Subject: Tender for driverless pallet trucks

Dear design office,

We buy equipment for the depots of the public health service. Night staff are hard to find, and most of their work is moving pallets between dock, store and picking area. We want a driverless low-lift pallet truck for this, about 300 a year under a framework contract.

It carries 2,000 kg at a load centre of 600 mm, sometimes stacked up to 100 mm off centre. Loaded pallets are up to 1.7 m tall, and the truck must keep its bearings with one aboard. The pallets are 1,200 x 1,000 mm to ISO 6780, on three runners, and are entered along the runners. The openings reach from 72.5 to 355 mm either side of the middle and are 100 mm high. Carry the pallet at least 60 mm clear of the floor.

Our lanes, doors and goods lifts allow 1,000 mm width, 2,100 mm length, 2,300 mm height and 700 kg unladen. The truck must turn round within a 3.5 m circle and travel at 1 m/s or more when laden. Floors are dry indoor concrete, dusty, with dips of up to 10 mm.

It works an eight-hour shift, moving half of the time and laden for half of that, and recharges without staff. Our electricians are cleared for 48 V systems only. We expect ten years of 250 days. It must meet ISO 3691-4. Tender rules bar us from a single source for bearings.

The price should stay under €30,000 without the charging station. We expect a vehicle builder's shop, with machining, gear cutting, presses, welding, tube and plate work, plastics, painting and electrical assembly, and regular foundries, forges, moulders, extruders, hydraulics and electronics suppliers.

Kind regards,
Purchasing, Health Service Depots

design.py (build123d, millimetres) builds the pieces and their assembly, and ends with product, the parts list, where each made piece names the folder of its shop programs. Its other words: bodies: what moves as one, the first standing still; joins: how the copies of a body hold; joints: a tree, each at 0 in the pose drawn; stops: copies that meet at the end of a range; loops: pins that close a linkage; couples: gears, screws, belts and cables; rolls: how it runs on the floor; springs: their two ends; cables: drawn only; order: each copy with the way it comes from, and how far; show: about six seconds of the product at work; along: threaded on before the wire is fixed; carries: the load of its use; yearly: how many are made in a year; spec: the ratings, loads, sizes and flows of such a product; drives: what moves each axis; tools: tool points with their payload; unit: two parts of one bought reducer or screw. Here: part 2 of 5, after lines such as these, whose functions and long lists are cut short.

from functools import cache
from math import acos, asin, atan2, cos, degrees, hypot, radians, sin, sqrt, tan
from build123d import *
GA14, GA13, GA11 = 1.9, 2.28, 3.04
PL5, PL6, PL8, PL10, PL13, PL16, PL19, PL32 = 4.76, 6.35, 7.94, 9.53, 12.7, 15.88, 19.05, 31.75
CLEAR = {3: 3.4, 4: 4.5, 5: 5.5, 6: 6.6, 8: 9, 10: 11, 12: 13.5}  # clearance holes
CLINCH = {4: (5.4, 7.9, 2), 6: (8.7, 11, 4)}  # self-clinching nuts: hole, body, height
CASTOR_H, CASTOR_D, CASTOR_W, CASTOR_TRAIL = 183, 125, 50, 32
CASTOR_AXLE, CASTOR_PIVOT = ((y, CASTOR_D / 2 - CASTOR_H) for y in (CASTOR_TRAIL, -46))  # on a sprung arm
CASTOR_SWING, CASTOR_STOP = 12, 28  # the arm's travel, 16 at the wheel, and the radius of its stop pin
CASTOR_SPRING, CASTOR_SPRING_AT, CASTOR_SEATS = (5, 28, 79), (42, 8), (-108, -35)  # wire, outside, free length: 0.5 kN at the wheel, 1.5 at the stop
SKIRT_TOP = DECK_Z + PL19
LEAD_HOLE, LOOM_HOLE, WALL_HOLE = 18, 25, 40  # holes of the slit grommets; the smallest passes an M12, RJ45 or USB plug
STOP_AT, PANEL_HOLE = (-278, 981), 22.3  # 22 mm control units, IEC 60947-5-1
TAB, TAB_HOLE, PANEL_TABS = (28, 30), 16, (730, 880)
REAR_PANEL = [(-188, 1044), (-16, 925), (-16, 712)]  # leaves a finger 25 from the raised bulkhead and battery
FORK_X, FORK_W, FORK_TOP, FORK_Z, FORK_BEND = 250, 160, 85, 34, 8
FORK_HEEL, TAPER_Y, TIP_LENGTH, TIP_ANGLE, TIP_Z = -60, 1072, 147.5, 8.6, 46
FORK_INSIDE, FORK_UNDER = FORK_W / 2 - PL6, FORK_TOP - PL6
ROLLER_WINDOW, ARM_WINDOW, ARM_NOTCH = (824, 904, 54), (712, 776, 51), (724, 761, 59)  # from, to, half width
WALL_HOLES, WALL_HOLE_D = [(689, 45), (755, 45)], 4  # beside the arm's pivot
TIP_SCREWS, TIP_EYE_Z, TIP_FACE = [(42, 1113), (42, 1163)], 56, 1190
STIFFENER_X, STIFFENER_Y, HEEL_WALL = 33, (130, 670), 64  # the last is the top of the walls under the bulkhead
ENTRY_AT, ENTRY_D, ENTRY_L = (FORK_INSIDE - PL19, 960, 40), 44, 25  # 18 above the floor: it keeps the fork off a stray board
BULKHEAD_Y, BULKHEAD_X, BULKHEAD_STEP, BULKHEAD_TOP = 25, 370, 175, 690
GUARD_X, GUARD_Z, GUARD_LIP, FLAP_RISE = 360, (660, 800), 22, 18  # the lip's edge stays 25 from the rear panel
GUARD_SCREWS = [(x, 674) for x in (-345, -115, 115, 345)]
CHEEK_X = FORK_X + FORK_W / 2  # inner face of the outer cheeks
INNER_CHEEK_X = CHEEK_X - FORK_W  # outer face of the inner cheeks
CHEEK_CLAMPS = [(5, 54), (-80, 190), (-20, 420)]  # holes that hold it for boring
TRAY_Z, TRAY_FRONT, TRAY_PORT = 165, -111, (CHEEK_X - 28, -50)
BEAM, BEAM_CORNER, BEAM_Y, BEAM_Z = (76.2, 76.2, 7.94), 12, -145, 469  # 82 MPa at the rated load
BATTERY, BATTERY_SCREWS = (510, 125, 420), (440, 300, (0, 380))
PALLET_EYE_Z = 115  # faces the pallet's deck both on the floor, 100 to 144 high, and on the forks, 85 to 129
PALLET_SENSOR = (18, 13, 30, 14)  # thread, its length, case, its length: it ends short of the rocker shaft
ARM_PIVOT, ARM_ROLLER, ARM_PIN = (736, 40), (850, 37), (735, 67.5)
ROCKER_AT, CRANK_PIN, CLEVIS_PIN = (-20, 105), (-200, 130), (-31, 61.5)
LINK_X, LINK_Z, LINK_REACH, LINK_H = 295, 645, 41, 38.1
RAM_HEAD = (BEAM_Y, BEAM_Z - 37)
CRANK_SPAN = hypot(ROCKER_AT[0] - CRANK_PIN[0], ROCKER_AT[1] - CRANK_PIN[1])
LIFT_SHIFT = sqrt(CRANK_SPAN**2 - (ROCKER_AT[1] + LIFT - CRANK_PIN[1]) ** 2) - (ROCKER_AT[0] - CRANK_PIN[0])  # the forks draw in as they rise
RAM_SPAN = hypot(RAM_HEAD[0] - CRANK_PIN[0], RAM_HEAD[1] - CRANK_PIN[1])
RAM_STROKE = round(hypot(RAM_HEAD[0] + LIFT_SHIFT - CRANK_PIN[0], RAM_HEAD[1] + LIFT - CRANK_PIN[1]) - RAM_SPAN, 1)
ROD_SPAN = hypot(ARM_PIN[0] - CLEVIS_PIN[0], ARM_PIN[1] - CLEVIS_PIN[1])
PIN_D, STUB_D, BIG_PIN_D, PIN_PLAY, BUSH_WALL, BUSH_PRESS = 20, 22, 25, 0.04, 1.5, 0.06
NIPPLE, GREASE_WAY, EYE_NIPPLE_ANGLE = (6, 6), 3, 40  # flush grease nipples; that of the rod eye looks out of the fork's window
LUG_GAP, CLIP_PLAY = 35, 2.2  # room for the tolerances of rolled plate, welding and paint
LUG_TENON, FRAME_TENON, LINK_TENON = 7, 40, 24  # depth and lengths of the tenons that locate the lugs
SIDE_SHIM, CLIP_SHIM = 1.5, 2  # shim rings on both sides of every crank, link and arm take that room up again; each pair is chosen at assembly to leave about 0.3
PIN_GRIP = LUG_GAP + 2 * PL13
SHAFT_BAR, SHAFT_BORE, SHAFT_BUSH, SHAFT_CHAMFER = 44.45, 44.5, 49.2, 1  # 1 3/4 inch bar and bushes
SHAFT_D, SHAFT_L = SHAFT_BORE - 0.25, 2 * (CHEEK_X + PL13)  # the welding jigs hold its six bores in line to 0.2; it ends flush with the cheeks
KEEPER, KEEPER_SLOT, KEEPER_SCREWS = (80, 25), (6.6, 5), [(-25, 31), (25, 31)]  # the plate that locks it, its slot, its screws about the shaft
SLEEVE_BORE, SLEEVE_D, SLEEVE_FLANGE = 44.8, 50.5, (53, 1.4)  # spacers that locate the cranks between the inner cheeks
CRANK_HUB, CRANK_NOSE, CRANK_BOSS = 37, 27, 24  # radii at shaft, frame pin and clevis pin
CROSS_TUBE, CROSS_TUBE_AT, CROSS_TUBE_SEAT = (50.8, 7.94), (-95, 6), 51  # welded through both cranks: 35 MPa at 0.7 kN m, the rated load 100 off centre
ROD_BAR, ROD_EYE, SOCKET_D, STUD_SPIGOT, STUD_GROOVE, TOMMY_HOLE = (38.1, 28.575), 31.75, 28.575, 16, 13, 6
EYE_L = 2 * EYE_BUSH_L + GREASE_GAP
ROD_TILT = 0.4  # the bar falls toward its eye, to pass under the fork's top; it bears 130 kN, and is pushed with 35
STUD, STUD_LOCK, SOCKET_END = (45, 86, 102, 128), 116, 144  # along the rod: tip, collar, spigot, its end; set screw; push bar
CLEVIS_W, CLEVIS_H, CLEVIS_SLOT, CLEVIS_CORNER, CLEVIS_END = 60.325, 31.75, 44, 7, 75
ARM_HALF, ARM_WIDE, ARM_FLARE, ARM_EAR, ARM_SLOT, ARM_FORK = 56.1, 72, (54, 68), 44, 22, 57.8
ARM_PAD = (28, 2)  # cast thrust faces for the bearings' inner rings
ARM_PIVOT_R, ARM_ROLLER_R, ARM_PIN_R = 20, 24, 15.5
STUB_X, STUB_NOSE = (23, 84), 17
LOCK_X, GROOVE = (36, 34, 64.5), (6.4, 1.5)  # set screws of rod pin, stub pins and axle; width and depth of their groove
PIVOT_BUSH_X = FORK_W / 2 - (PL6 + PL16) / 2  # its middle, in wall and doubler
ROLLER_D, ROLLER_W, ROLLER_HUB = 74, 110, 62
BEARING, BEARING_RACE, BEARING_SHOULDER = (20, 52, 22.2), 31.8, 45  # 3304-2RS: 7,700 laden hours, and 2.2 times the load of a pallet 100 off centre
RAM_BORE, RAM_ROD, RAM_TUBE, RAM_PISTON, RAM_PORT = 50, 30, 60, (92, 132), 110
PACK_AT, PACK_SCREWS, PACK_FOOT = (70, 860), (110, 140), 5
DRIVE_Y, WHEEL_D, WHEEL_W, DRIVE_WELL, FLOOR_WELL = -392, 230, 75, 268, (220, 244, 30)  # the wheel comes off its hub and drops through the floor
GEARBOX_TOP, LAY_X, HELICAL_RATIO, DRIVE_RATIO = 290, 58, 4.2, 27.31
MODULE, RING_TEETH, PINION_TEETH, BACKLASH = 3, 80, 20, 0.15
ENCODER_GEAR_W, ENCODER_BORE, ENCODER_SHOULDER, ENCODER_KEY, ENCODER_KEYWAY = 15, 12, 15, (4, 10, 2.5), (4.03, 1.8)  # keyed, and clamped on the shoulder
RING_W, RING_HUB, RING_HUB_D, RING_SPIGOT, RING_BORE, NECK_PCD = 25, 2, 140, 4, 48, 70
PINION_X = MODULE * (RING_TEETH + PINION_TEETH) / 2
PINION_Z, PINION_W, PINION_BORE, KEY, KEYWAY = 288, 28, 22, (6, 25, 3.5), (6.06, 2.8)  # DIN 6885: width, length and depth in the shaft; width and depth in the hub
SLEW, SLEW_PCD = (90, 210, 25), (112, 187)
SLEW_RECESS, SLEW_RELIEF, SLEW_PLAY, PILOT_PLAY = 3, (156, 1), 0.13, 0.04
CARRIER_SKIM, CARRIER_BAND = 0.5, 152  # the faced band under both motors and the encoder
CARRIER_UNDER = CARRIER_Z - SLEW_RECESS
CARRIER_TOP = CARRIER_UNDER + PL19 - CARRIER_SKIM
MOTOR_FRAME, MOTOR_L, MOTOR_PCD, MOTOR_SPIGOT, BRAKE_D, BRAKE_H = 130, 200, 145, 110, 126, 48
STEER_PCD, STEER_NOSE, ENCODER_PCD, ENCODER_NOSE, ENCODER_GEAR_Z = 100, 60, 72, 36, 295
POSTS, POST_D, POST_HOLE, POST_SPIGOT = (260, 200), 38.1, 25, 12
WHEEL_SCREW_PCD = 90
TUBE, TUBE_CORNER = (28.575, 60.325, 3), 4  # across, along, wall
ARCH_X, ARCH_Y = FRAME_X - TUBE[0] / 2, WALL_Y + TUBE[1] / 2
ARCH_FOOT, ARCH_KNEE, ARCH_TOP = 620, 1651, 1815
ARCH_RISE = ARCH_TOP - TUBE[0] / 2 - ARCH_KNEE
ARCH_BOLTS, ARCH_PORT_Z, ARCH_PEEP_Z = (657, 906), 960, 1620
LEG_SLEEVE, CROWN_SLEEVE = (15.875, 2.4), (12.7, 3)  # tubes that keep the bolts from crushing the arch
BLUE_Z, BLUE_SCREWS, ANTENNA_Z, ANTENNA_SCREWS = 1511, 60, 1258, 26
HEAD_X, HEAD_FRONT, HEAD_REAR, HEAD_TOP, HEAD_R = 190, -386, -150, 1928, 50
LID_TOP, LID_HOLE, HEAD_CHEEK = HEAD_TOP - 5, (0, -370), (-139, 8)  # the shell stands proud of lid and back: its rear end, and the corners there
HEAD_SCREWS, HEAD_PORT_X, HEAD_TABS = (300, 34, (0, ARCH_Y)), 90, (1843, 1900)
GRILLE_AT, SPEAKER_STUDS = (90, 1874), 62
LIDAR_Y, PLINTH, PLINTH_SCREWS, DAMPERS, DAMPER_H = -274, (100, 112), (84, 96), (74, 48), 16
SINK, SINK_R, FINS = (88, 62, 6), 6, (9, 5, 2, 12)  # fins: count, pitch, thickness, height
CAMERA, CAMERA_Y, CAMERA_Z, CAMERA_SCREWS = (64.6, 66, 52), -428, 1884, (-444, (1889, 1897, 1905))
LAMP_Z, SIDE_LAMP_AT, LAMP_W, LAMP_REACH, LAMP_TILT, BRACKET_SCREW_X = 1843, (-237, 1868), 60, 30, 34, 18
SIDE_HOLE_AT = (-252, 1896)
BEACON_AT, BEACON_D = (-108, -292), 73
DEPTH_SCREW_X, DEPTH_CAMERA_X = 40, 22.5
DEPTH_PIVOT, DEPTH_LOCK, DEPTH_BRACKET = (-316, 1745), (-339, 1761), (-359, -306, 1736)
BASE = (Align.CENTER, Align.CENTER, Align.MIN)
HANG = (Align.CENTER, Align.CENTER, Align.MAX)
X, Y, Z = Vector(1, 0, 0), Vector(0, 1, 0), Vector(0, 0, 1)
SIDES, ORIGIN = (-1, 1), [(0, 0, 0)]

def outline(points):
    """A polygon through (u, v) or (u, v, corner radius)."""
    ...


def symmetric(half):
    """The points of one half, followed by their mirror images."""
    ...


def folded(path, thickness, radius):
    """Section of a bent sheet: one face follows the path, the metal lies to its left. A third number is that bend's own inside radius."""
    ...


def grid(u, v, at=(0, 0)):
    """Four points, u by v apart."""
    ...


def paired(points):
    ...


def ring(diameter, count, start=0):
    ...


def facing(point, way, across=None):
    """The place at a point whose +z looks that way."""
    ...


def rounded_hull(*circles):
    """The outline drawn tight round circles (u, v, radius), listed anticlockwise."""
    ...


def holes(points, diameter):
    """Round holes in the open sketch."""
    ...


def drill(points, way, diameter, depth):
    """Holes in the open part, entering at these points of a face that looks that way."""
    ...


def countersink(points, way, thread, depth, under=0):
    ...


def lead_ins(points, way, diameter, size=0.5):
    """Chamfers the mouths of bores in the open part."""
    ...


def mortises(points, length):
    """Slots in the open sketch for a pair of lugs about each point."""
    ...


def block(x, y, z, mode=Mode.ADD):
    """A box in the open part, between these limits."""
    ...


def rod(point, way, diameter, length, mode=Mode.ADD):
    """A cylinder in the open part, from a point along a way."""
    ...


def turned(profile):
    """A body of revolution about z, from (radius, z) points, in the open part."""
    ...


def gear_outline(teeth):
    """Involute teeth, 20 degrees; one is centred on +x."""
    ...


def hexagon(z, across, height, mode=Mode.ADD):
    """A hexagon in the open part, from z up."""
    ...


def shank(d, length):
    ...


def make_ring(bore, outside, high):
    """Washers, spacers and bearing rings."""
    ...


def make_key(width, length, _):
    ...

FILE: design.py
def make_castor_arm():
    """Drawn on its lower stop."""
    (y, z), inner, outer, (x, seat_y), seat = CASTOR_PIVOT, CASTOR_W / 2 + 2, CASTOR_W / 2 + 10.8, CASTOR_SPRING_AT, CASTOR_SEATS[0]
    with BuildPart() as arm:
        with BuildSketch(Plane.YZ):
            add([rounded_hull((y, z, 14), (*CASTOR_AXLE, 12)), rounded_hull((y, z, 14), (y + 3, z + CASTOR_STOP, 13))])
            with Locations(CASTOR_PIVOT):
                add(arc_slot(CASTOR_STOP, 90.2 - CASTOR_SWING, CASTOR_SWING - 0.4, 10.2), mode=Mode.SUBTRACT)
        extrude(amount=outer, both=True)
        block((-inner, inner), (-70, 60), (-60, -150), Mode.SUBTRACT)
        for s in SIDES:
            block((s * inner, s * (x + 15)), (seat_y - 15, seat_y + 15), (seat - 6, seat))
            rod((s * x, seat_y, seat), Z, 15, 6)
        rod((-outer, *CASTOR_AXLE), X, 20, 2 * outer)
        rod((-outer, y, z), X, 24, 2 * outer)
        rod((-outer, y, z), X, 16.1, 2 * outer, Mode.SUBTRACT)
    return arm.part


def make_castor_spring():
    wire, outside, _ = CASTOR_SPRING
    return make_ring(outside - 2 * wire, outside, CASTOR_SEATS[1] - CASTOR_SEATS[0])


def make_castor_wheel():
    with BuildPart() as wheel:
        half = CASTOR_W / 2
        turned([(10.05, -half - 1.8), (18, -half - 1.8), (20, -12), (46, -12), (48, -half), (CASTOR_D / 2, -half, 5), (CASTOR_D / 2, half, 5), (48, half), (46, 12), (20, 12), (18, half + 1.8), (10.05, half + 1.8)])
    return wheel.part


# ---------------------------------------------------------------- fork frame


def fork_window(start, end, half):
    return outline(symmetric([(half - 16, start, 6), (half, start + 16, 6), (half, end - 16, 6), (half - 16, end, 6)]))


def make_fork():
    half, (y, z) = FORK_W / 2, ARM_PIVOT
    with BuildPart() as fork:
        with BuildSketch(Plane.XZ.offset(-TAPER_Y)):
            add(folded([(half, 15), (half, FORK_TOP), (-half, FORK_TOP), (-half, 15)], PL6, FORK_BEND))
        extrude(amount=TAPER_Y - FORK_HEEL)
        with BuildSketch(Plane.YZ):  # the walls run on under the bulkhead, and dip round the arm's pivot
            add(outline([(FORK_HEEL, FORK_Z), (y - 30, FORK_Z), (y, z - 21, 22), (y + 30, FORK_Z), (TAPER_Y, FORK_Z), (TAPER_Y, 90), (BULKHEAD_Y, 90), (BULKHEAD_Y, HEEL_WALL), (FORK_HEEL, HEEL_WALL)]))
            holes([ARM_PIVOT], STUB_D + 2 * BUSH_WALL)
        extrude(amount=half, both=True, mode=Mode.INTERSECT)
        with BuildSketch(Plane.XY.offset(FORK_TOP)):
            add(fork_window(*ROLLER_WINDOW))
            for start, end, wide in (ARM_WINDOW, ARM_NOTCH):
                with Locations((0, (start + end) / 2)):
                    RectangleRounded(2 * wide, end - start, 4)
        extrude(amount=-PL6, mode=Mode.SUBTRACT)
        for s in SIDES:
            drill([(s * half, *at) for at in WALL_HOLES], X * s, WALL_HOLE_D, PL6)
            lead_ins([(s * half, y, z)], X * s, STUB_D + 2 * BUSH_WALL)
    return fork.part


TIP_FLAT = FORK_INSIDE - FORK_BEND
TIP_FLANK = Pos(TIP_FLAT, TAPER_Y, 0) * Rot(0, 0, TIP_ANGLE)  # along the +x bend of the tip


def make_fork_tip():
    end, out = (TIP_FLANK * Pos(0, TIP_LENGTH, 0)).position, FORK_BEND + PL6
    with BuildPart() as tip:
        with BuildSketch(Plane(TIP_FLANK * Plane.XZ.location)):
            add(folded([(out, FORK_Z), (out, FORK_TOP), (0, FORK_TOP)], PL6, FORK_BEND))
        extrude(amount=-TIP_LENGTH)
        with BuildSketch(Plane(TIP_FLANK * Plane.YZ.location)):  # the wall's edge rises toward the point
            add(outline([(0, FORK_Z), (TIP_LENGTH, TIP_Z, 5), (TIP_LENGTH, 90), (0, 90)]))
        extrude(amount=30, both=True, mode=Mode.INTERSECT)
        mirror(about=Plane.YZ)
        with BuildSketch(Plane.XY.offset(FORK_UNDER)):
            add(outline(symmetric([(TIP_FLAT, TAPER_Y), (end.X, end.Y)])))
        extrude(amount=PL6)
        countersink([(*p, FORK_TOP) for p in paired(TIP_SCREWS)], Z, 5, PL6)
    return tip.part


def make_tip_skid():
    """Leads the tip over a stray board."""
    with BuildPart() as skid:
        with BuildSketch(Plane.YZ):
            add(outline([(70, 62), (70, 41), (108, 28, 14), (132, 46), (132, 62)]))
        extrude(amount=PL6 / 2, both=True)
    return skid.part


def make_tip_bracket():
    """Holds the tip sensor."""
    with BuildPart() as bracket:
        with BuildSketch(Plane.YZ):
            add(folded([(TIP_FACE, 44), (TIP_FACE, FORK_UNDER), (1102, FORK_UNDER)], PL6, 9))
        extrude(amount=50, both=True)
        with BuildSketch():
            add(outline(symmetric([(50, 1102, 4), (50, 1166), (40, 1175), (40, TIP_FACE + 1)])))
            holes(paired(TIP_SCREWS), 5)
        extrude(amount=FORK_TOP, mode=Mode.INTERSECT)
        drill([(0, TIP_FACE, TIP_EYE_Z)], Y, 12.5, PL6)
    return bracket.part


def make_fork_stiffener():
    """Boxes in one side of the channel and covers the tip's cable."""
    with BuildPart() as stiffener:
        with BuildSketch(Plane.XZ):
            add(folded([(STIFFENER_X, FORK_UNDER), (STIFFENER_X, FORK_Z), (FORK_INSIDE, FORK_Z)], GA11, 4))
        extrude(amount=(STIFFENER_Y[1] - STIFFENER_Y[0]) / 2, both=True)
    return stiffener.part


def make_heel_doubler():
    """Carries the wall's tension from the stiffener into the cheek."""
    step, ledge = STIFFENER_Y[0] - 0.5, FORK_Z + GA11 + 0.3
    with BuildPart() as doubler:
        with BuildSketch(Plane.YZ):
            add(outline([(FORK_HEEL + 15, FORK_Z, 4), (step, FORK_Z), (step, ledge), (step + 90, ledge, 3), (step + 90, ledge + 12, 3), (step + 10, HEEL_WALL), (FORK_HEEL + 15, HEEL_WALL, 4)]))
        extrude(amount=PL10 / 2, both=True)
    return doubler.part


def make_pivot_doubler():
    with BuildPart() as doubler:
        with BuildSketch(Plane.YZ):
            add(outline(symmetric([(0, -21, 22), (30, -6), (50, -2, 4), (50, 24, 4)])))
            holes([(0, 0)], STUB_D + 2 * BUSH_WALL)
        extrude(amount=PL16 / 2, both=True)
    return doubler.part


def make_entry_lug():
    """Welded inside the fork's wall; the tip's cable passes over it."""
    with BuildPart() as lug:
        with BuildSketch(Plane.YZ):
            add(outline(symmetric([(14, -14, 8), (24, 24, 4)])))
            holes([(0, 0)], 10)
        extrude(amount=PL19)
    return lug.part


def make_entry_roller():
    with BuildPart() as roller:
        radius, length = ENTRY_D / 2, ENTRY_L - 0.3
        turned([(6.05, 0), (radius - 1.5, 0), (radius, 1.5), (radius, length - 1.5), (radius - 1.5, length), (6.05, length)])
    return roller.part


def make_shoulder_screw():
    with BuildPart() as screw:
        turned([(0, ENTRY_L + 8), (8.2, ENTRY_L + 8), (9, ENTRY_L + 7), (9, ENTRY_L), (6, ENTRY_L), (6, 0), (3.95, 0), (3.95, -3), (5, -3), *shank(10, 16)])
        hexagon(ENTRY_L + 3.1, 6, 6, Mode.SUBTRACT)
    return screw.part


def make_bulkhead():
    with BuildPart() as bulkhead:
        with BuildSketch(Plane.XZ):
            add(outline(symmetric([(CHEEK_X + PL13, FORK_TOP), (CHEEK_X + PL13, BULKHEAD_STEP), (BULKHEAD_X, BULKHEAD_STEP, 3), (BULKHEAD_X, BULKHEAD_TOP, 3)])))
            holes([(0, PALLET_EYE_Z)], PALLET_SENSOR[0])
            holes(GUARD_SCREWS, 6)
            mortises(paired([(LINK_X, LINK_Z)]), LINK_TENON)
        extrude(amount=-PL8)
        countersink([(x, PL8, z) for x, z in grid(*BATTERY_SCREWS)], Y, 8, PL8)
    return bulkhead.part


def make_lift_guard():
    """Rises with the bulkhead, and covers the slot and the notches above it."""
    back = BULKHEAD_Y + PL8 + GA14
    with BuildPart() as guard:
        with BuildSketch(Plane.YZ):
            add(folded([(back, GUARD_Z[0]), (back, GUARD_Z[1]), (GUARD_LIP, GUARD_Z[1])], GA14, 2))
        extrude(amount=GUARD_X, both=True)
        drill([(x, back, z) for x, z in GUARD_SCREWS], Y, CLEAR[6], GA14)
    return guard.part


def make_guard_flap():
    """Soft, so that it can close the gap from the guard to the rear panel as the forks draw in."""
    top = GUARD_Z[1]
    with BuildPart() as flap:
        with BuildSketch(Plane.YZ):
            add(folded([(REAR_PANEL[2][0] - LIFT_SHIFT + 1, top + FLAP_RISE), (GUARD_LIP - 2, top), (GUARD_LIP + 9, top)], 1.5, 3))
        extrude(amount=GUARD_X, both=True)
    return flap.part


def make_cheek(upper, small_holes, small_d):
    with BuildPart() as cheek:
        with BuildSketch(Plane.YZ):
            add(outline([(FORK_HEEL - 8, FORK_Z + 2, 6), (BULKHEAD_Y, FORK_Z + 2), *upper]))
            holes([ROCKER_AT], SHAFT_BORE)
            holes(small_holes, small_d)
        extrude(amount=PL13 / 2, both=True)
        lead_ins([(PL13 / 2, *ROCKER_AT)], X, SHAFT_BORE)
    return cheek.part


def make_outer_cheek():
    """Side of the battery bay, and outer seat of the rocker shaft."""
    top, front = BEAM_Z + BEAM[1] + 10, BEAM_Y - BEAM[0] / 2 - 10
    return make_cheek([(BULKHEAD_Y, top), (front, top, 8), (front, BEAM_Z - 15, 20), (TRAY_FRONT - 8, BEAM_Z - 90, 20), (TRAY_FRONT - 8, TRAY_Z - 12, 20)], CHEEK_CLAMPS, CLEAR[6])


def make_inner_cheek():
    """Inner seat of the rocker shaft; both are tapped for its keeper plate, so that one piece serves both sides."""
    return make_cheek([(BULKHEAD_Y, TRAY_Z), (FORK_HEEL - 25, TRAY_Z)], [(ROCKER_AT[0] + y, ROCKER_AT[1] + z) for y, z in KEEPER_SCREWS], 8)


def make_battery_tray():
    with BuildPart() as tray:
        with BuildSketch(Plane.YZ):
            add(folded([(TRAY_FRONT, TRAY_Z + 50), (TRAY_FRONT, TRAY_Z), (BULKHEAD_Y, TRAY_Z)], PL5, 6))
        extrude(amount=CHEEK_X, both=True)
        drill(paired([(*TRAY_PORT, TRAY_Z)]), -Z, LEAD_HOLE, PL5)
    return tray.part


def box_section(width, height, wall, radius):
    with BuildSketch() as section:
        RectangleRounded(width, height, radius)
        RectangleRounded(width - 2 * wall, height - 2 * wall, radius - wall, mode=Mode.SUBTRACT)
    return section.face()


def make_ram_beam():
    with BuildPart() as beam:
        extrude(Plane.YZ * box_section(*BEAM, BEAM_CORNER), CHEEK_X, both=True)
        drill([(CHEEK_X - 60, 0, -BEAM[1] / 2)], -Z, 6.6, BEAM[2])  # vent
    return beam.part


def make_ram_lug():
    """Hangs under the beam."""
    reach = BEAM_Z - RAM_HEAD[1]
    with BuildPart() as lug:
        with BuildSketch(Plane.YZ):
            add(outline(symmetric([(26, -26, 24), (26, 12), (18, reach)])))
            holes([(0, 0)], BIG_PIN_D)
        extrude(amount=PL13 / 2, both=True)
    return lug.part


def make_battery():
    """Stands on z = 0 with its back on y = 0."""
    width, depth, high = BATTERY
    with BuildPart() as battery:
        block((-width / 2, width / 2), (-depth, 0), (0, high))
        fillet(battery.edges().filter_by(Axis.Z), 5)
        block((130, 200), (-100, -60), (high, high + 16))  # plug
        for x in (-90, 90):  # lifting loops
            block((x - 35, x + 35), (-68, -58), (high, high + 18))
            block((x - 27, x + 27), (-68, -58), (high, high + 11), Mode.SUBTRACT)
        drill([(x, 0, z - TRAY_Z - PL5) for x, z in grid(*BATTERY_SCREWS)], Y, 8, 16)
    return battery.part


# ---------------------------------------------------------------- lift linkage


def about(point, origin):
    return point[0] - origin[0], point[1] - origin[1]


ARM_ROLLER_AT, ARM_PIN_AT = about(ARM_ROLLER, ARM_PIVOT), about(ARM_PIN, ARM_PIVOT)
ARM_PINS = [(ARM_PIN_AT, PIN_D, ARM_PIN_R), ((0, 0), STUB_D, ARM_PIVOT_R), (ARM_ROLLER_AT, PIN_D, ARM_ROLLER_R)]  # rod pin, stub pins, axle: place, diameter, the boss's radius
ARM_LOCKS = [  # each set screw: the pin's centre under it, its way out, the pin's diameter and the boss's radius
    (Vector(s * x, *centre), way, diameter, boss) for x, way, (centre, diameter, boss) in zip(LOCK_X, (Z, -Z, Y), ARM_PINS) for s in SIDES
]


def roller_arm_casting():
    with BuildPart() as arm:
        with BuildSketch(Plane.YZ):
            add(rounded_hull((0, 0, ARM_PIVOT_R), (*ARM_ROLLER_AT, ARM_ROLLER_R)))
        extrude(amount=ARM_WIDE, both=True)
        with BuildSketch():  # it widens past the fork's doublers
            add(outline(symmetric([(ARM_HALF, -30), (ARM_HALF, ARM_FLARE[0]), (ARM_WIDE, ARM_FLARE[1]), (ARM_WIDE, 150)])))
        extrude(amount=40, both=True, mode=Mode.INTERSECT)
        with BuildSketch(Plane.YZ):  # ears for the push rod
            add(rounded_hull((0, 0, ARM_PIVOT_R), (52, 6, 9), (50, 22, 9), (*ARM_PIN_AT, ARM_PIN_R)))
            add(outline([(55, 10), (72, 10), (72, 19), (59, 20.5, 3), (58, 26)]))
        extrude(amount=ARM_EAR, both=True)
        for s in SIDES:  # room for the reamer and the rod pin
            rod((s * ARM_EAR, *ARM_PIN_AT), X * s, PIN_D + 1, ARM_HALF - ARM_EAR, Mode.SUBTRACT)
        with BuildSketch(Plane.XY.offset(-30)):
            with Locations((0, -26)):
                RectangleRounded(2 * ARM_SLOT, 110, 4)
            with Locations((0, ARM_ROLLER_AT[0])):
                RectangleRounded(2 * ARM_FORK, ROLLER_D + 10, 4)
        extrude(amount=80, mode=Mode.SUBTRACT)
        for s in SIDES:
            rod((s * ARM_FORK, *ARM_ROLLER_AT), X * -s, *ARM_PAD)
        fillet([e for e in arm.edges().filter_by(GeomType.CIRCLE) if abs(2 * e.radius - ARM_PAD[0]) < 0.01 and abs(e.arc_center.X) > ARM_FORK - 0.01], 1)
    return arm.part


def make_roller_arm():
    with BuildPart() as arm:
        add(roller_arm_casting())
        for centre, diameter, _ in ARM_PINS:
            drill([(ARM_WIDE, *centre)], X, diameter, 2 * ARM_WIDE)
        for centre, way, _, boss in ARM_LOCKS:
            rod(centre, way, 6, boss + 1, Mode.SUBTRACT)
    return arm.part


def grooved_pin(diameter, start, end, grooves):
    """A plain pin along z, with a groove for each set screw."""
    radius, wide, floor = (diameter - PIN_PLAY) / 2, GROOVE[0], diameter / 2 - GROOVE[1]
    cuts = [p for z in grooves for p in ((radius, z - wide / 2), (floor, z - wide / 2), (floor, z + wide / 2), (radius, z + wide / 2))]
    with BuildPart() as pin:
        turned([(0, start), (radius - 1, start), (radius, start + 1), *cuts, (radius, end - 1), (radius - 1, end), (0, end)])
    return pin.part


def make_stub_pin():
    """Its nose stands out of the fork's wall. The grease way, from the nose to the middle of the bush."""
    (start, end), wall = STUB_X, FORK_W / 2
    with BuildPart() as pin:
        add(grooved_pin(STUB_D, start, wall, [LOCK_X[1]]))
        turned([(0, wall), (STUB_NOSE / 2, wall), (STUB_NOSE / 2, end - 0.5), (STUB_NOSE / 2 - 0.5, end), (0, end)])
        drill([(0, 0, end)], Z, NIPPLE[0], NIPPLE[1] + 2)
        with Locations((0, 0, end - NIPPLE[1] - 2)):  # the drill's point
            Cone(0, NIPPLE[0] / 2, 0.3 * NIPPLE[0], align=HANG, mode=Mode.SUBTRACT)
        drill([(0, 0, end)], Z, GREASE_WAY, end - PIVOT_BUSH_X + GREASE_WAY)
        rod((-STUB_D / 2, 0, PIVOT_BUSH_X), X, GREASE_WAY, STUB_D, Mode.SUBTRACT)
    return pin.part


def make_rod_pin():
    return grooved_pin(PIN_D, -ARM_EAR, ARM_EAR, [-LOCK_X[0], LOCK_X[0]])


def make_roller_axle():
    return grooved_pin(PIN_D, -ARM_WIDE, ARM_WIDE, [-LOCK_X[2], LOCK_X[2]])


CLIP_AT = PIN_GRIP + CLIP_PLAY


def headed_pin(diameter, groove):
    """Its groove is for a DIN 471 circlip."""
    radius, head, end = (diameter - PIN_PLAY) / 2, diameter / 2 + 2.5, CLIP_AT + 4.5
    with BuildPart() as pin:
        turned([(0, 4), (head - 0.5, 4), (head, 3.5), (head, 0), (radius, 0), (radius, -CLIP_AT), (groove / 2, -CLIP_AT), (groove / 2, -CLIP_AT - 1.3), (radius, -CLIP_AT - 1.3), (radius, 1 - end), (radius - 1, -end), (0, -end)])
    return pin.part


def make_link_pin():
    return headed_pin(PIN_D, 19)


def make_main_pin():
    return headed_pin(BIG_PIN_D, 23.9)


def make_roller_hub():
    with BuildPart() as hub:
        half, seat = ROLLER_W / 2, (BEARING[1] - 0.012) / 2  # an M7 seat
        turned([(seat, -half), (ROLLER_HUB / 2, -half), (ROLLER_HUB / 2, half), (seat, half), (seat, half - BEARING[2]), (BEARING_SHOULDER / 2, half - BEARING[2]), (BEARING_SHOULDER / 2, BEARING[2] - half), (seat, BEARING[2] - half)])
    return hub.part


def make_roller_tread():
    with BuildPart() as tread:
        half = ROLLER_W / 2
        turned([(ROLLER_HUB / 2, -half), (ROLLER_D / 2, -half, 3), (ROLLER_D / 2, half, 3), (ROLLER_HUB / 2, half)])
    return tread.part


def make_push_rod():
    """Along y, from the lower edge of the socket's end to the eye."""
    tilt = radians(ROD_TILT)
    with BuildPart() as bar:
        with BuildSketch(Plane.XZ):
            Rectangle(*ROD_BAR, align=(Align.CENTER, Align.MIN))
        extrude(amount=ROD_EYE / 2 + ROD_BAR[1] / 2 * sin(tilt) - (ROD_SPAN - SOCKET_END) * cos(tilt))
    return bar.part

def make_rod_eye():
    with BuildPart() as eye:
        bore, radius, half = PIN_D / 2 + BUSH_WALL, ROD_EYE / 2, EYE_L / 2
        turned([(bore + 0.5, -half), (radius, -half), (radius, half), (bore + 0.5, half), (bore, half - 0.5), (bore, 0.5 - half)])
        rod((0, 0, 0), Y, NIPPLE[0], radius, Mode.SUBTRACT)  # opens between its two bushes
    return eye.part


def make_rod_stud():
    """M20. A tommy bar turns it from below to level the fork, whose tip rises 10 a turn; the set screw then locks it."""
    (start, collar, shoulder, end), radius, wide = STUD, (STUD_SPIGOT - PIN_PLAY) / 2, GROOVE[0]
    groove = [(radius, STUD_LOCK - wide / 2), (STUD_GROOVE / 2, STUD_LOCK - wide / 2), (STUD_GROOVE / 2, STUD_LOCK + wide / 2), (radius, STUD_LOCK + wide / 2)]
    with BuildPart() as stud:
        turned([(0, start), (8.3, start), (10, start + 1.7), (10, collar - 5), (8.2, collar - 5), (8.2, collar), (14, collar), (14, shoulder), (radius, shoulder), *groove, (radius, end - 1), (radius - 1, end), (0, end)])
        for way in (X, Y, -X, -Y):
            drill([way * 14 + Z * (collar + shoulder) / 2], way, TOMMY_HOLE, 7)
    return stud.part


def make_rod_socket():
    """The stud's collar bears on its mouth."""
    mouth, floor, bore = STUD[2], STUD[3] + 2, STUD_SPIGOT / 2
    with BuildPart() as socket:
        turned([(bore + 0.5, mouth), (SOCKET_D / 2, mouth), (SOCKET_D / 2, SOCKET_END), (0, SOCKET_END), (0, floor), (bore, floor), (bore, mouth + 0.5)])
        rod((0, 0, STUD_LOCK), Y, 6, SOCKET_D / 2, Mode.SUBTRACT)
    return socket.part


def make_clevis():
    with BuildPart() as clevis:
        with BuildSketch(Plane.YZ):
            Circle(CLEVIS_H / 2)
            Rectangle(CLEVIS_END, CLEVIS_H, align=(Align.MIN, Align.CENTER))
            holes([(0, 0)], BIG_PIN_D)
        extrude(amount=CLEVIS_W / 2, both=True)
        with BuildSketch():
            RectangleRounded(LUG_GAP, 2 * CLEVIS_SLOT, CLEVIS_CORNER)
        extrude(amount=CLEVIS_H, both=True, mode=Mode.SUBTRACT)
        drill([(0, CLEVIS_END, 0)], Y, 20, CLEVIS_END - CLEVIS_SLOT)
    return clevis.part


CRANK_PIN_AT, CLEVIS_PIN_AT = about(CRANK_PIN, ROCKER_AT), about(CLEVIS_PIN, ROCKER_AT)
CRANK_SEATS = [(0, 0, SHAFT_BUSH), (*CRANK_PIN_AT, BIG_PIN_D + 2 * BUSH_WALL), (*CLEVIS_PIN_AT, BIG_PIN_D + 2 * BUSH_WALL), (*CROSS_TUBE_AT, CROSS_TUBE_SEAT)]
KEEPER_X, KEEPER_Z = INNER_CHEEK_X - PL13 - PL6 / 2, SHAFT_D / 2 - KEEPER_SLOT[1]  # its middle, and the floor of its slot
SLEEVE_L = FORK_X - PL32 / 2 - INNER_CHEEK_X - SIDE_SHIM - 0.15


def make_bell_crank():
    with BuildPart() as crank:
        with BuildSketch(Plane.YZ):
            add(rounded_hull((0, 0, CRANK_HUB), (*CRANK_PIN_AT, CRANK_NOSE), (*CLEVIS_PIN_AT, CRANK_BOSS)))
            for y, z, diameter in CRANK_SEATS:
                holes([(y, z)], diameter)
        extrude(amount=PL32 / 2, both=True)
        for y, z, diameter in CRANK_SEATS:
            lead_ins([(PL32 / 2, y, z)], X, diameter)
        rod((0, *CLEVIS_PIN_AT), -Z, NIPPLE[0], CRANK_BOSS, Mode.SUBTRACT)  # opens between the clevis pin's two bushes
    return crank.part


def make_cross_tube():
    """Makes one rocker of both cranks, so that the forks rise together."""
    diameter, wall = CROSS_TUBE
    return make_ring(diameter - 2 * wall, diameter, 2 * FORK_X + PL32)


def make_rocker_shaft():
    """It stands still in the cheeks and carries no torque."""
    with BuildPart() as shaft:
        rod((-SHAFT_L / 2, 0, 0), X, SHAFT_D, SHAFT_L)
        chamfer(shaft.edges().filter_by(GeomType.CIRCLE), SHAFT_CHAMFER)
        with Locations((KEEPER_X, 0, KEEPER_Z)):
            Box(KEEPER_SLOT[0], SHAFT_D, SHAFT_D, align=BASE, mode=Mode.SUBTRACT)
    return shaft.part


def make_keeper_plate():
    """Lies in the shaft's slot, and keeps it from turning and sliding."""
    with BuildPart() as keeper:
        with BuildSketch(Plane.YZ):
            with Locations((0, KEEPER_Z + 0.2 + KEEPER[1] / 2)):
                RectangleRounded(*KEEPER, 3)
            holes(KEEPER_SCREWS, CLEAR[8])
        extrude(amount=PL6 / 2, both=True)
    return keeper.part


def make_shaft_sleeve():
    """Its flange bears on the crank, round the bush; behind that it is slim, for the clevis to pass."""
    (flange, thick), bore = SLEEVE_FLANGE, SLEEVE_BORE / 2
    with BuildPart() as sleeve:
        turned([(bore + 0.5, 0), (flange / 2, 0), (flange / 2, thick), (SLEEVE_D / 2, thick), (SLEEVE_D / 2, SLEEVE_L), (bore + 0.5, SLEEVE_L), (bore, SLEEVE_L - 0.5), (bore, 0.5)])
    return sleeve.part


def make_upper_link():
    with BuildPart() as link:
        with BuildSketch(Plane.YZ):
            with Locations((CRANK_SPAN / 2, 0)):
                Rectangle(CRANK_SPAN + 40, LINK_H)
            holes([(0, 0), (CRANK_SPAN, 0)], PIN_D + 2 * BUSH_WALL)
        extrude(amount=PL32 / 2, both=True)
        lead_ins([(PL32 / 2, y, 0) for y in (0, CRANK_SPAN)], X, PIN_D + 2 * BUSH_WALL)
    return link.part


def ram_eye(z):
    rod((-15.75, 0, z), X, 50, 31.5)
    rod((-16, 0, z), X, BIG_PIN_D + 0.05, 32, Mode.SUBTRACT)


def make_ram_barrel():
    """Its foot pin lies along x; the rod leaves along +z."""
    with BuildPart() as barrel:
        front, (floor, top) = RAM_SPAN - 41, RAM_PISTON
        gland = top + RAM_STROKE
        turned([(0, floor - 13), (RAM_TUBE / 2 - 3, floor - 13), (RAM_TUBE / 2, floor - 10), (RAM_TUBE / 2, front - 2), (RAM_TUBE / 2 - 2, front), (RAM_ROD / 2 + 0.05, front), (RAM_ROD / 2 + 0.05, gland), (RAM_BORE / 2, gland), (RAM_BORE / 2, floor), (0, floor)])
        block((-15.75, 15.75), (-20, 20), (0, floor - 13))
        ram_eye(0)
        rod((RAM_BORE / 2 + 1, 0, RAM_PORT), X, 24, 52)  # G3/8 elbow with burst valve
        rod((PACK_AT[0] - 4, 0, RAM_PORT), Z, 20, 35)
    return barrel.part


def make_ram_rod():
    """Drawn closed."""
    with BuildPart() as piston:
        floor, top = RAM_PISTON
        turned([(0, floor), (RAM_BORE / 2 - 0.05, floor), (RAM_BORE / 2 - 0.05, top), (RAM_ROD / 2, top), (RAM_ROD / 2, RAM_SPAN - 16), (0, RAM_SPAN - 16)])
        ram_eye(RAM_SPAN)
    return piston.part


def make_power_pack():
    """Valve block between motor and tank; its mounting face lies on y = 0."""
    with BuildPart() as pack:
        rod((50, 60, 0), X, 108, 160)  # motor
        rod((-50, 60, 0), -X, 108, 200)  # tank
        fillet([pack.edges().sort_by(Axis.X)[k] for k in (0, -1)], 12)
        block((-50, 50), (0, 116), (-55, 55))
        block((110, 170), (40, 80), (-92, -48))  # start contactor
        rod((-200, 60, 48), Z, 32, 26)  # filler and breather
        rod((0, 24, -55), -Z, 22, 20)  # G3/8 hose port
        rod((-20, 85, -55), -Z, 36, 48)  # lowering valve's coil
        rod((25, 85, 55), Z, 22, 25)  # relief valve
        rod((25, 85, -55), -Z, 22, 18)  # flow regulator: it lowers any load at 30 a second
        with BuildSketch(Plane.XZ):
            RectangleRounded(PACK_SCREWS[0] + 26, PACK_SCREWS[1] + 26, 8)
            holes(grid(*PACK_SCREWS), CLEAR[8])
        extrude(amount=-PACK_FOOT)
    return pack.part


# ---------------------------------------------------------------- drive and steering unit
# The gearbox housing and its input shaft are drawn about the steering axis, at their heights above the floor.

AXLE_Z = WHEEL_D / 2
HELICAL_PINION_R = LAY_X / (1 + HELICAL_RATIO)
BEVEL_R = 65
BEVEL_PINION_R = BEVEL_R * HELICAL_RATIO / DRIVE_RATIO


CARRIER_PILOTS = [(x, 0, diameter + PILOT_PLAY) for x, diameter in ((0, MOTOR_SPIGOT), (PINION_X, STEER_NOSE), (-PINION_X, ENCODER_NOSE))]


def carrier_plan():
    x, y = POSTS[0] / 2 + 32, POSTS[1] / 2 + 22
    return outline(symmetric([(x, -y, 20), (PINION_X + 55, -55, 20), (PINION_X + 55, 55, 20), (x, y, 20)]))


def make_carrier():
    """Its recess centres the slewing ring, and its three pilots the motors and the encoder."""
    top = PL19 - CARRIER_SKIM
    with BuildPart() as carrier:
        with BuildSketch():
            add(carrier_plan())
            holes(grid(*POSTS), CLEAR[12])
            holes(ring(SLEW_PCD[1], 12, 15) + ring(MOTOR_PCD, 4, 45), 8)
            with Locations((PINION_X, 0)):
                holes(ring(STEER_PCD, 4, 45), 6)
            with Locations((-PINION_X, 0)):
                holes(ring(ENCODER_PCD, 2, 90), 5)
        extrude(amount=PL19)
        block((-250, 250), (-CARRIER_BAND / 2, CARRIER_BAND / 2), (top, PL19), Mode.SUBTRACT)
        drill(ORIGIN, -Z, SLEW[1] + SLEW_PLAY, SLEW_RECESS)
        lead_ins(ORIGIN, -Z, SLEW[1] + SLEW_PLAY)
        drill(ORIGIN, -Z, SLEW_RELIEF[0], SLEW_RECESS + SLEW_RELIEF[1])  # clears the inner ring
        for x, y, diameter in CARRIER_PILOTS:
            drill([(x, y, top)], Z, diameter, top)
            lead_ins([(x, y, top)], Z, diameter)
    return carrier.part


def make_carrier_post():
    """Stands in the deck by its spigot, and is welded all round."""
    spigot, radius, high = POST_HOLE / 2 - 0.15, POST_D / 2, CARRIER_UNDER - SKIRT_TOP
    with BuildPart() as post:
        turned([(0, -POST_SPIGOT), (spigot - 1, -POST_SPIGOT), (spigot, 1 - POST_SPIGOT), (spigot, 0), (radius, 0), (radius, high - 1), (radius - 1, high), (0, high)])
        drill([(0, 0, high)], Z, 12, 31)
    return post.part


def make_slew_outer_ring():
    with BuildPart() as outer:
        turned([(74.6, 0), (SLEW[1] / 2, 0), (SLEW[1] / 2, SLEW[2]), (74.6, SLEW[2]), (74.6, 19), (80, SLEW[2] / 2), (74.6, 6)])
        with Locations(*[facing((*p, 0), -Z) for p in ring(SLEW_PCD[1], 12, 15)]):
            CounterBoreHole(CLEAR[8] / 2, 7, 8.6, SLEW[2])
    return outer.part


def make_slew_inner_ring():
    with BuildPart() as inner:
        turned([(SLEW[0] / 2, 0), (74.5, 0), (74.5, 6), (79.9, SLEW[2] / 2), (74.5, 19), (74.5, SLEW[2]), (SLEW[0] / 2, SLEW[2])])
        drill([(*p, 0) for p in ring(SLEW_PCD[0], 12, 15)], -Z, 8, SLEW[2])
    return inner.part


def make_ring_gear():
    hub, top = RING_W + RING_HUB, RING_W + RING_HUB + RING_SPIGOT
    with BuildPart() as gear:
        extrude(gear_outline(RING_TEETH), RING_W, Z)
        turned([(0, RING_W), (RING_HUB_D / 2, RING_W), (RING_HUB_D / 2, hub), (SLEW[0] / 2 - 0.02, hub), (SLEW[0] / 2 - 0.02, top - 0.5), (SLEW[0] / 2 - 0.52, top), (0, top)])
        drill([(0, 0, top)], Z, RING_BORE, top)
        drill([(*p, top) for p in ring(NECK_PCD, 6)], Z, CLEAR[10], top)
        countersink([(*p, 0) for p in ring(SLEW_PCD[0], 12, 15)], -Z, 8, hub)
    return gear.part


def keyed_pinion(width, bore, keyway):
    with BuildPart() as pinion:
        with BuildSketch():
            add(gear_outline(PINION_TEETH))
            Circle(bore / 2, mode=Mode.SUBTRACT)
            Rectangle(bore / 2 + keyway[1], keyway[0], align=(Align.MIN, Align.CENTER), mode=Mode.SUBTRACT)  # DIN 6885 keyway, D10
        extrude(amount=width)
    return pinion.part


def make_steering_pinion():
    return keyed_pinion(PINION_W, PINION_BORE, KEYWAY)


def make_encoder_pinion():
    return keyed_pinion(ENCODER_GEAR_W, ENCODER_BORE, ENCODER_KEYWAY)


def make_gearbox_housing():
    with BuildPart() as housing:
        with BuildSketch(Plane.XY.offset(238)):  # helical stage
            add(rounded_hull((0, 0, 50), (LAY_X, 0, 56)))
        extrude(amount=GEARBOX_TOP - 240)
        with BuildSketch(Plane.YZ.offset(42)):  # bevel stage and the leg above it
            add(rounded_hull((0, AXLE_Z, 76), (0, 225, 40)))
        extrude(amount=54)
        rod((0, 0, GEARBOX_TOP - 2), Z, 92, 2)
        rod((0, 0, GEARBOX_TOP), Z, RING_BORE - 0.04, 20)
        rod((42, 0, AXLE_Z), -X, 76, 14)  # output bearings and lip seal
        rod((46, 0, AXLE_Z), X, 140, 42, Mode.SUBTRACT)
        rod((20, 0, AXLE_Z), X, 40.1, 72, Mode.SUBTRACT)
        rod((LAY_X, 0, 244), Z, 2 * (LAY_X - HELICAL_PINION_R) + 4, 24, Mode.SUBTRACT)
        rod((LAY_X, 0, 170), Z, 24.1, 108, Mode.SUBTRACT)
        rod((0, 0, 244), Z, 34.1, 80, Mode.SUBTRACT)
        drill([(*p, GEARBOX_TOP) for p in ring(NECK_PCD, 6)], Z, 10, 18)
    return housing.part


def make_gearbox_input():
    with BuildPart() as shaft:
        turned([(0, 244.2), (HELICAL_PINION_R - 0.1, 244.2), (HELICAL_PINION_R - 0.1, 270), (17, 270), (17, CARRIER_TOP - 12), (0, CARRIER_TOP - 12)])
        extrude(Plane.XY.offset(CARRIER_TOP - 56) * motor_shaft_section(0.12), 50, mode=Mode.SUBTRACT)  # its play takes up that of the pilots
    return shaft.part


def make_gearbox_lay_shaft():
    with BuildPart() as shaft:
        low = AXLE_Z + BEVEL_R
        turned([(0, low - 10), (BEVEL_PINION_R - 1.5, low - 10), (BEVEL_PINION_R, low + 4), (12, low + 7), (12, 246), (LAY_X - HELICAL_PINION_R - 0.1, 246), (LAY_X - HELICAL_PINION_R - 0.1, 267.8), (12, 267.8), (12, 277), (0, 277)])
    return shaft.part


def make_gearbox_output():
    """Along z from the wheel's middle: hub flange, axle and crown wheel."""
    mesh = LAY_X + BEVEL_PINION_R + 0.3
    with BuildPart() as axle:
        turned([(0, -8), (24.98, -8), (24.98, 4), (58, 4), (58, 22), (20, 22), (20, 74), (BEVEL_R - 10, 74), (BEVEL_R - 10, mesh - 1.5), (BEVEL_R + 3, mesh), (BEVEL_R + 3, 87.8), (20, 87.8), (20, 91), (0, 91)])
        drill([(*p, 4) for p in ring(WHEEL_SCREW_PCD, 5)], -Z, 10, 18)
    return axle.part


def make_wheel_centre():
    with BuildPart() as centre:
        half, rim = WHEEL_W / 2, WHEEL_D / 2 - 18
        turned([(25, -8), (rim - 12, -8, 6), (rim - 10, -half), (rim, -half), (rim, half), (rim - 10, half), (rim - 12, 4, 6), (25, 4)])
        drill([(*p, 4) for p in ring(WHEEL_SCREW_PCD, 5)], Z, CLEAR[10], 12)
    return centre.part


def make_drive_tyre():
    with BuildPart() as tyre:
        half = WHEEL_W / 2
        turned([(WHEEL_D / 2 - 18, -half), (WHEEL_D / 2, -half, 6), (WHEEL_D / 2, half, 6), (WHEEL_D / 2 - 18, half)])
    return tyre.part


def motor_shaft_section(play):
    """22 across, with two driving flats."""
    with BuildSketch() as section:
        Circle(11 + play)
        Rectangle(18 + 2 * play, 30, mode=Mode.INTERSECT)
    return section.face()


def make_drive_stator():
    """Flange face on z = 0."""
    with BuildPart() as stator:
        with BuildSketch():
            RectangleRounded(MOTOR_FRAME, MOTOR_FRAME, 8)
            holes(ring(MOTOR_PCD, 4, 45), CLEAR[8])
        extrude(amount=12)
        with BuildSketch(Plane.XY.offset(12)):
            RegularPolygon(MOTOR_FRAME / 2 - 2, 8, major_radius=False, rotation=22.5)
        extrude(amount=MOTOR_L - 12)
        rod((0, 0, 0), -Z, MOTOR_SPIGOT, 5)
        block((-30, 30), (60, 92), (120, 185))  # terminal box
        rod((0, 0, 25), Z, 71, MOTOR_L - 50, Mode.SUBTRACT)
        rod((0, 0, -5), Z, 25.1, MOTOR_L + 5, Mode.SUBTRACT)
    return stator.part


def make_drive_rotor():
    with BuildPart() as rotor:
        turned([(0, -12), (12.5, -12), (12.5, 25.2), (35, 25.2), (35, MOTOR_L - 25.2), (12.5, MOTOR_L - 25.2), (12.5, MOTOR_L + 0.2), (41, MOTOR_L + 0.2), (41, MOTOR_L + 7), (9.5, MOTOR_L + 7), (9.5, MOTOR_L + BRAKE_H - 3), (4, MOTOR_L + BRAKE_H - 3), (4, MOTOR_L + BRAKE_H + 19), (0, MOTOR_L + BRAKE_H + 19)])
        extrude(Plane.XY.offset(-55) * motor_shaft_section(0), 43)
    return rotor.part


def make_drive_brake():
    with BuildPart() as brake:
        turned([(43, 0), (BRAKE_D / 2, 0), (BRAKE_D / 2, BRAKE_H, 2), (11, BRAKE_H), (11, 7.2), (43, 7.2)])
    return brake.part


def make_drive_encoder():
    with BuildPart() as encoder:
        turned([(4.05, 0), (30, 0), (30, 30, 3), (0, 30), (0, 20), (4.05, 20)])
    return encoder.part


def make_steering_motor():
    """Flange face on z = 0: planetary gearbox, servo and encoder."""
    with BuildPart() as case:
        with BuildSketch():
            RectangleRounded(90, 90, 8)
            holes(ring(STEER_PCD, 4, 45), CLEAR[6])
        extrude(amount=10)
        rod((0, 0, -36), Z, STEER_NOSE, 36)
        rod((0, 0, 10), Z, 80, 95)
        with BuildSketch(Plane.XY.offset(105)):
            RectangleRounded(60, 60, 7)
        extrude(amount=105)
        rod((0, 0, 210), Z, 54, 26)
        block((-10, 10), (30, 44), (170, 200))  # plug
        rod((0, 0, -36), Z, 30.1, 56, Mode.SUBTRACT)
        rod((0, 0, 14), Z, 60, 16, Mode.SUBTRACT)
    return case.part


def make_steering_output():
    end = PINION_Z + 0.5 - CARRIER_TOP
    shoulder = PINION_Z + PINION_W - CARRIER_TOP
    with BuildPart() as shaft:
        turned([(0, end), (PINION_BORE / 2 - 0.51, end), (PINION_BORE / 2 - 0.01, end + 0.5), (PINION_BORE / 2 - 0.01, shoulder), (15, shoulder), (15, 14.2), (29, 14.2), (29, 29.8), (0, 29.8)])
        with Locations((PINION_BORE / 2 - KEY[2], 0, shoulder - PINION_W / 2)):
            add(make_key(*KEY), mode=Mode.SUBTRACT)
        drill([(0, 0, end)], -Z, 8, 19)
    return shaft.part


def make_steering_encoder():
    with BuildPart() as case:
        with BuildSketch():
            SlotOverall(ENCODER_PCD + 18, 58, rotation=90)
            holes(ring(ENCODER_PCD, 2, 90), CLEAR[5])
        extrude(amount=5)
        rod((0, 0, -32), Z, ENCODER_NOSE, 32)
        rod((0, 0, 5), Z, 58, 48)
        rod((0, 0, -32), Z, ENCODER_SHOULDER + 0.05, 50, Mode.SUBTRACT)
        rod((0, 0, 14), Z, 42, 4, Mode.SUBTRACT)
    return case.part


def make_encoder_shaft():
    end, shoulder, seat = ENCODER_GEAR_Z + 0.5 - CARRIER_TOP, ENCODER_GEAR_Z + ENCODER_GEAR_W - CARRIER_TOP, ENCODER_BORE / 2 - 0.01
    with BuildPart() as shaft:
        turned([(0, end), (seat - 0.5, end), (seat, end + 0.5), (seat, shoulder), (ENCODER_SHOULDER / 2, shoulder), (ENCODER_SHOULDER / 2, 14.2), (20, 14.2), (20, 17.8), (0, 17.8)])
        with Locations((ENCODER_BORE / 2 - ENCODER_KEY[2], 0, shoulder - ENCODER_GEAR_W / 2)):
            add(make_key(*ENCODER_KEY), mode=Mode.SUBTRACT)
        drill([(0, 0, end)], -Z, 4, 12)
    return shaft.part


# ---------------------------------------------------------------- arch and head

ARCH_MITRE = 22.5
KNEE_L, CROWN_X = ARCH_RISE * sqrt(2), ARCH_X - ARCH_RISE


def arch_tube(length, mitred_start=True):
    """Along z from 0, in the open part; +x is the outside of the arch."""
    extrude(Plane.XY.offset(-20 if mitred_start else 0) * box_section(*TUBE, TUBE_CORNER), length + 40)
    lean = Vector(sin(radians(ARCH_MITRE)), 0, cos(radians(ARCH_MITRE)))
    split(bisect_by=Plane((0, 0, length), z_dir=(lean.X, 0, -lean.Z)))
    if mitred_start:
        split(bisect_by=Plane((0, 0, 0), z_dir=lean))


def make_arch_leg():
    half, wall = TUBE[0] / 2, TUBE[2]
    at = lambda x, *heights: [(x, 0, z - ARCH_FOOT) for z in heights]
    with BuildPart() as leg:
        arch_tube(ARCH_KNEE - ARCH_FOOT, mitred_start=False)
        drill(at(half, *ARCH_BOLTS), X, CLEAR[10], wall)
        drill(at(-half, *ARCH_BOLTS), -X, 16, wall)
        drill(at(half, BLUE_Z - BLUE_SCREWS / 2, BLUE_Z + BLUE_SCREWS / 2), X, 3, wall)
        drill(at(half, BLUE_Z), X, 14, wall)
        drill(at(-half, ANTENNA_Z), -X, 12, wall)
        drill([(-half, s * ANTENNA_SCREWS / 2, ANTENNA_Z - ARCH_FOOT) for s in SIDES], -X, 3, wall)
        drill(at(-half, ARCH_PORT_Z, ARCH_PEEP_Z), -X, LOOM_HOLE, wall)
    return leg.part


def make_arch_knee():
    with BuildPart() as knee:
        arch_tube(KNEE_L)
        drill([(TUBE[0] / 2, 0, 18), (TUBE[0] / 2, 0, 44)], X, 10, TUBE[2])
    return knee.part


def make_arch_crown():
    with BuildPart() as crown:
        arch_tube(2 * CROWN_X)
        for s, diameter in zip(SIDES, (13, CLEAR[6])):
            drill([(s * TUBE[0] / 2, y, CROWN_X + x) for x, y in grid(*HEAD_SCREWS[:2])], X * s, diameter, TUBE[2])
        drill([(TUBE[0] / 2, 0, CROWN_X + s * HEAD_PORT_X) for s in SIDES], X, LOOM_HOLE, TUBE[2])
    return crown.part


def arch_sleeve(diameter, wall):
    """Passes through one wall of the tube and bears on the other."""
    return make_ring(diameter - 2 * wall, diameter, TUBE[0] - TUBE[2])


def make_leg_sleeve():
    return arch_sleeve(*LEG_SLEEVE)


def make_crown_sleeve():
    return arch_sleeve(*CROWN_SLEEVE)


def arc_slot(radius, start, sweep, width):
    with BuildSketch() as slot:
        SlotArc(Edge.make_circle(radius, start_angle=start, end_angle=start + sweep), width)
    return slot.face()


SPEAKER_STUD_AT = [(s * GRILLE_AT[0] + u, GRILLE_AT[1] + v) for s in SIDES for u, v in ring(SPEAKER_STUDS * sqrt(2) + 8, 2, 45)]


def make_head_shell():
    with BuildPart() as shell:
        with BuildSketch(Plane.XY.offset(ARCH_TOP)):
            add(folded([(-HEAD_X, HEAD_CHEEK[0]), (-HEAD_X, HEAD_FRONT), (HEAD_X, HEAD_FRONT), (HEAD_X, HEAD_CHEEK[0])], GA13, HEAD_R - GA13))
        extrude(amount=HEAD_TOP - ARCH_TOP)
        fillet(shell.edges().filter_by(Axis.X).group_by(Axis.Y)[-1], HEAD_CHEEK[1])
        with BuildSketch(Plane.XZ.offset(-HEAD_FRONT)):
            with Locations(*paired([GRILLE_AT])):  # speaker grilles
                Circle(4.5)
                add([arc_slot(38, start, 100, 6) for start in (80, 200, 320)] + [arc_slot(22, start, 86, 6) for start in (25, 145, 265)])
            with Locations(*SPEAKER_STUD_AT):
                Circle(2)
            with Locations(*paired([(BRACKET_SCREW_X, LAMP_Z), (BRACKET_SCREW_X, CAMERA_SCREWS[1][1])])):
                Circle(CLINCH[4][0] / 2)
            with Locations((0, LAMP_Z), (0, CAMERA_SCREWS[1][1])):
                Circle(LEAD_HOLE / 2)
        extrude(amount=-GA13, mode=Mode.SUBTRACT)
        for s in SIDES:
            y, z = SIDE_LAMP_AT
            drill([(s * HEAD_X, y + t * BRACKET_SCREW_X, z) for t in SIDES], X * s, CLINCH[4][0], GA13)
            drill([(s * HEAD_X, y, z)], X * s, LEAD_HOLE, GA13)
            drill([(s * HEAD_X, *SIDE_HOLE_AT)], X * s, 10, GA13)
    return shell.part


def head_plan():
    inset = GA13 + 0.2
    return outline(symmetric([(HEAD_X - inset, HEAD_FRONT + inset, HEAD_R - inset), (HEAD_X - inset, HEAD_REAR)]))


DEPTH_Y = (DEPTH_BRACKET[0] + DEPTH_BRACKET[1]) / 2
LIDAR_PORT = (0, LIDAR_Y + 35)


def make_head_floor():
    with BuildPart() as floor:
        with BuildSketch():
            add(head_plan())
            holes(grid(*HEAD_SCREWS), CLINCH[6][0])
            holes(paired([(HEAD_PORT_X, ARCH_Y)]), LOOM_HOLE)
            holes([BEACON_AT], PANEL_HOLE)
            holes([(0, DEPTH_Y)], LEAD_HOLE)
            holes(paired([(DEPTH_SCREW_X, DEPTH_Y)]), CLINCH[4][0])
        extrude(amount=GA13)
    return floor.part


def make_head_lid():
    with BuildPart() as lid:
        with BuildSketch():
            add(head_plan())
            holes(grid(*PLINTH_SCREWS, (0, LIDAR_Y)), CLINCH[4][0])
            holes([LIDAR_PORT], LEAD_HOLE)
            holes([LID_HOLE], 6)
        extrude(amount=-GA13)
    return lid.part


def make_head_back():
    with BuildPart() as back:
        with BuildSketch(Plane.XZ):
            with Locations((0, (ARCH_TOP + LID_TOP) / 2)):
                RectangleRounded(2 * (HEAD_X - GA13) - 1.5, LID_TOP - ARCH_TOP, 2)
            holes(paired([(HEAD_X - GA13 - TAB_HOLE, z) for z in HEAD_TABS]), CLEAR[6])
        extrude(amount=-PL5)
    return back.part


def make_speaker():
    """Its rim lies on z = 0."""
    with BuildPart() as speaker:
        with BuildSketch():
            Circle(42)
            SlotOverall(SPEAKER_STUDS * sqrt(2) + 20, 14, rotation=45)
            holes(ring(SPEAKER_STUDS * sqrt(2) + 8, 2, 45), CLEAR[4])
        extrude(amount=2)
        turned([(0, 2), (38, 2), (20, 20), (24, 20), (24, 34), (0, 34)])
        Cone(36, 12, 14, align=BASE, mode=Mode.SUBTRACT)
    return speaker.part


def make_lidar_plinth():
    with BuildPart() as plinth:
        with BuildSketch():
            RectangleRounded(*PLINTH, 8)
            holes(grid(*DAMPERS), 4)
            RectangleRounded(50, 94, 12, mode=Mode.SUBTRACT)
        extrude(amount=PL10)
        countersink([(*p, PL10) for p in grid(*PLINTH_SCREWS)], Z, 4, PL10)
    return plinth.part


def make_damper():
    with BuildPart() as damper:
        turned([(0, -8), (2, -8), (2, 0), (7, 0), (7, 4), (6, 5), (6, DAMPER_H), (2, DAMPER_H), (2, DAMPER_H - 8), (0, DAMPER_H - 8)])
    return damper.part


def sink_section():
    count, pitch, thick, high = FINS
    fins = [p for k in range(count) for x in [(k - (count - 1) / 2) * pitch] for p in ((x - thick / 2, 0), (x - thick / 2, -high), (x + thick / 2, -high), (x + thick / 2, 0))]
    return [(-SINK[0] / 2, SINK[2]), (-SINK[0] / 2, 0), *fins, (SINK[0] / 2, 0), (SINK[0] / 2, SINK[2])]
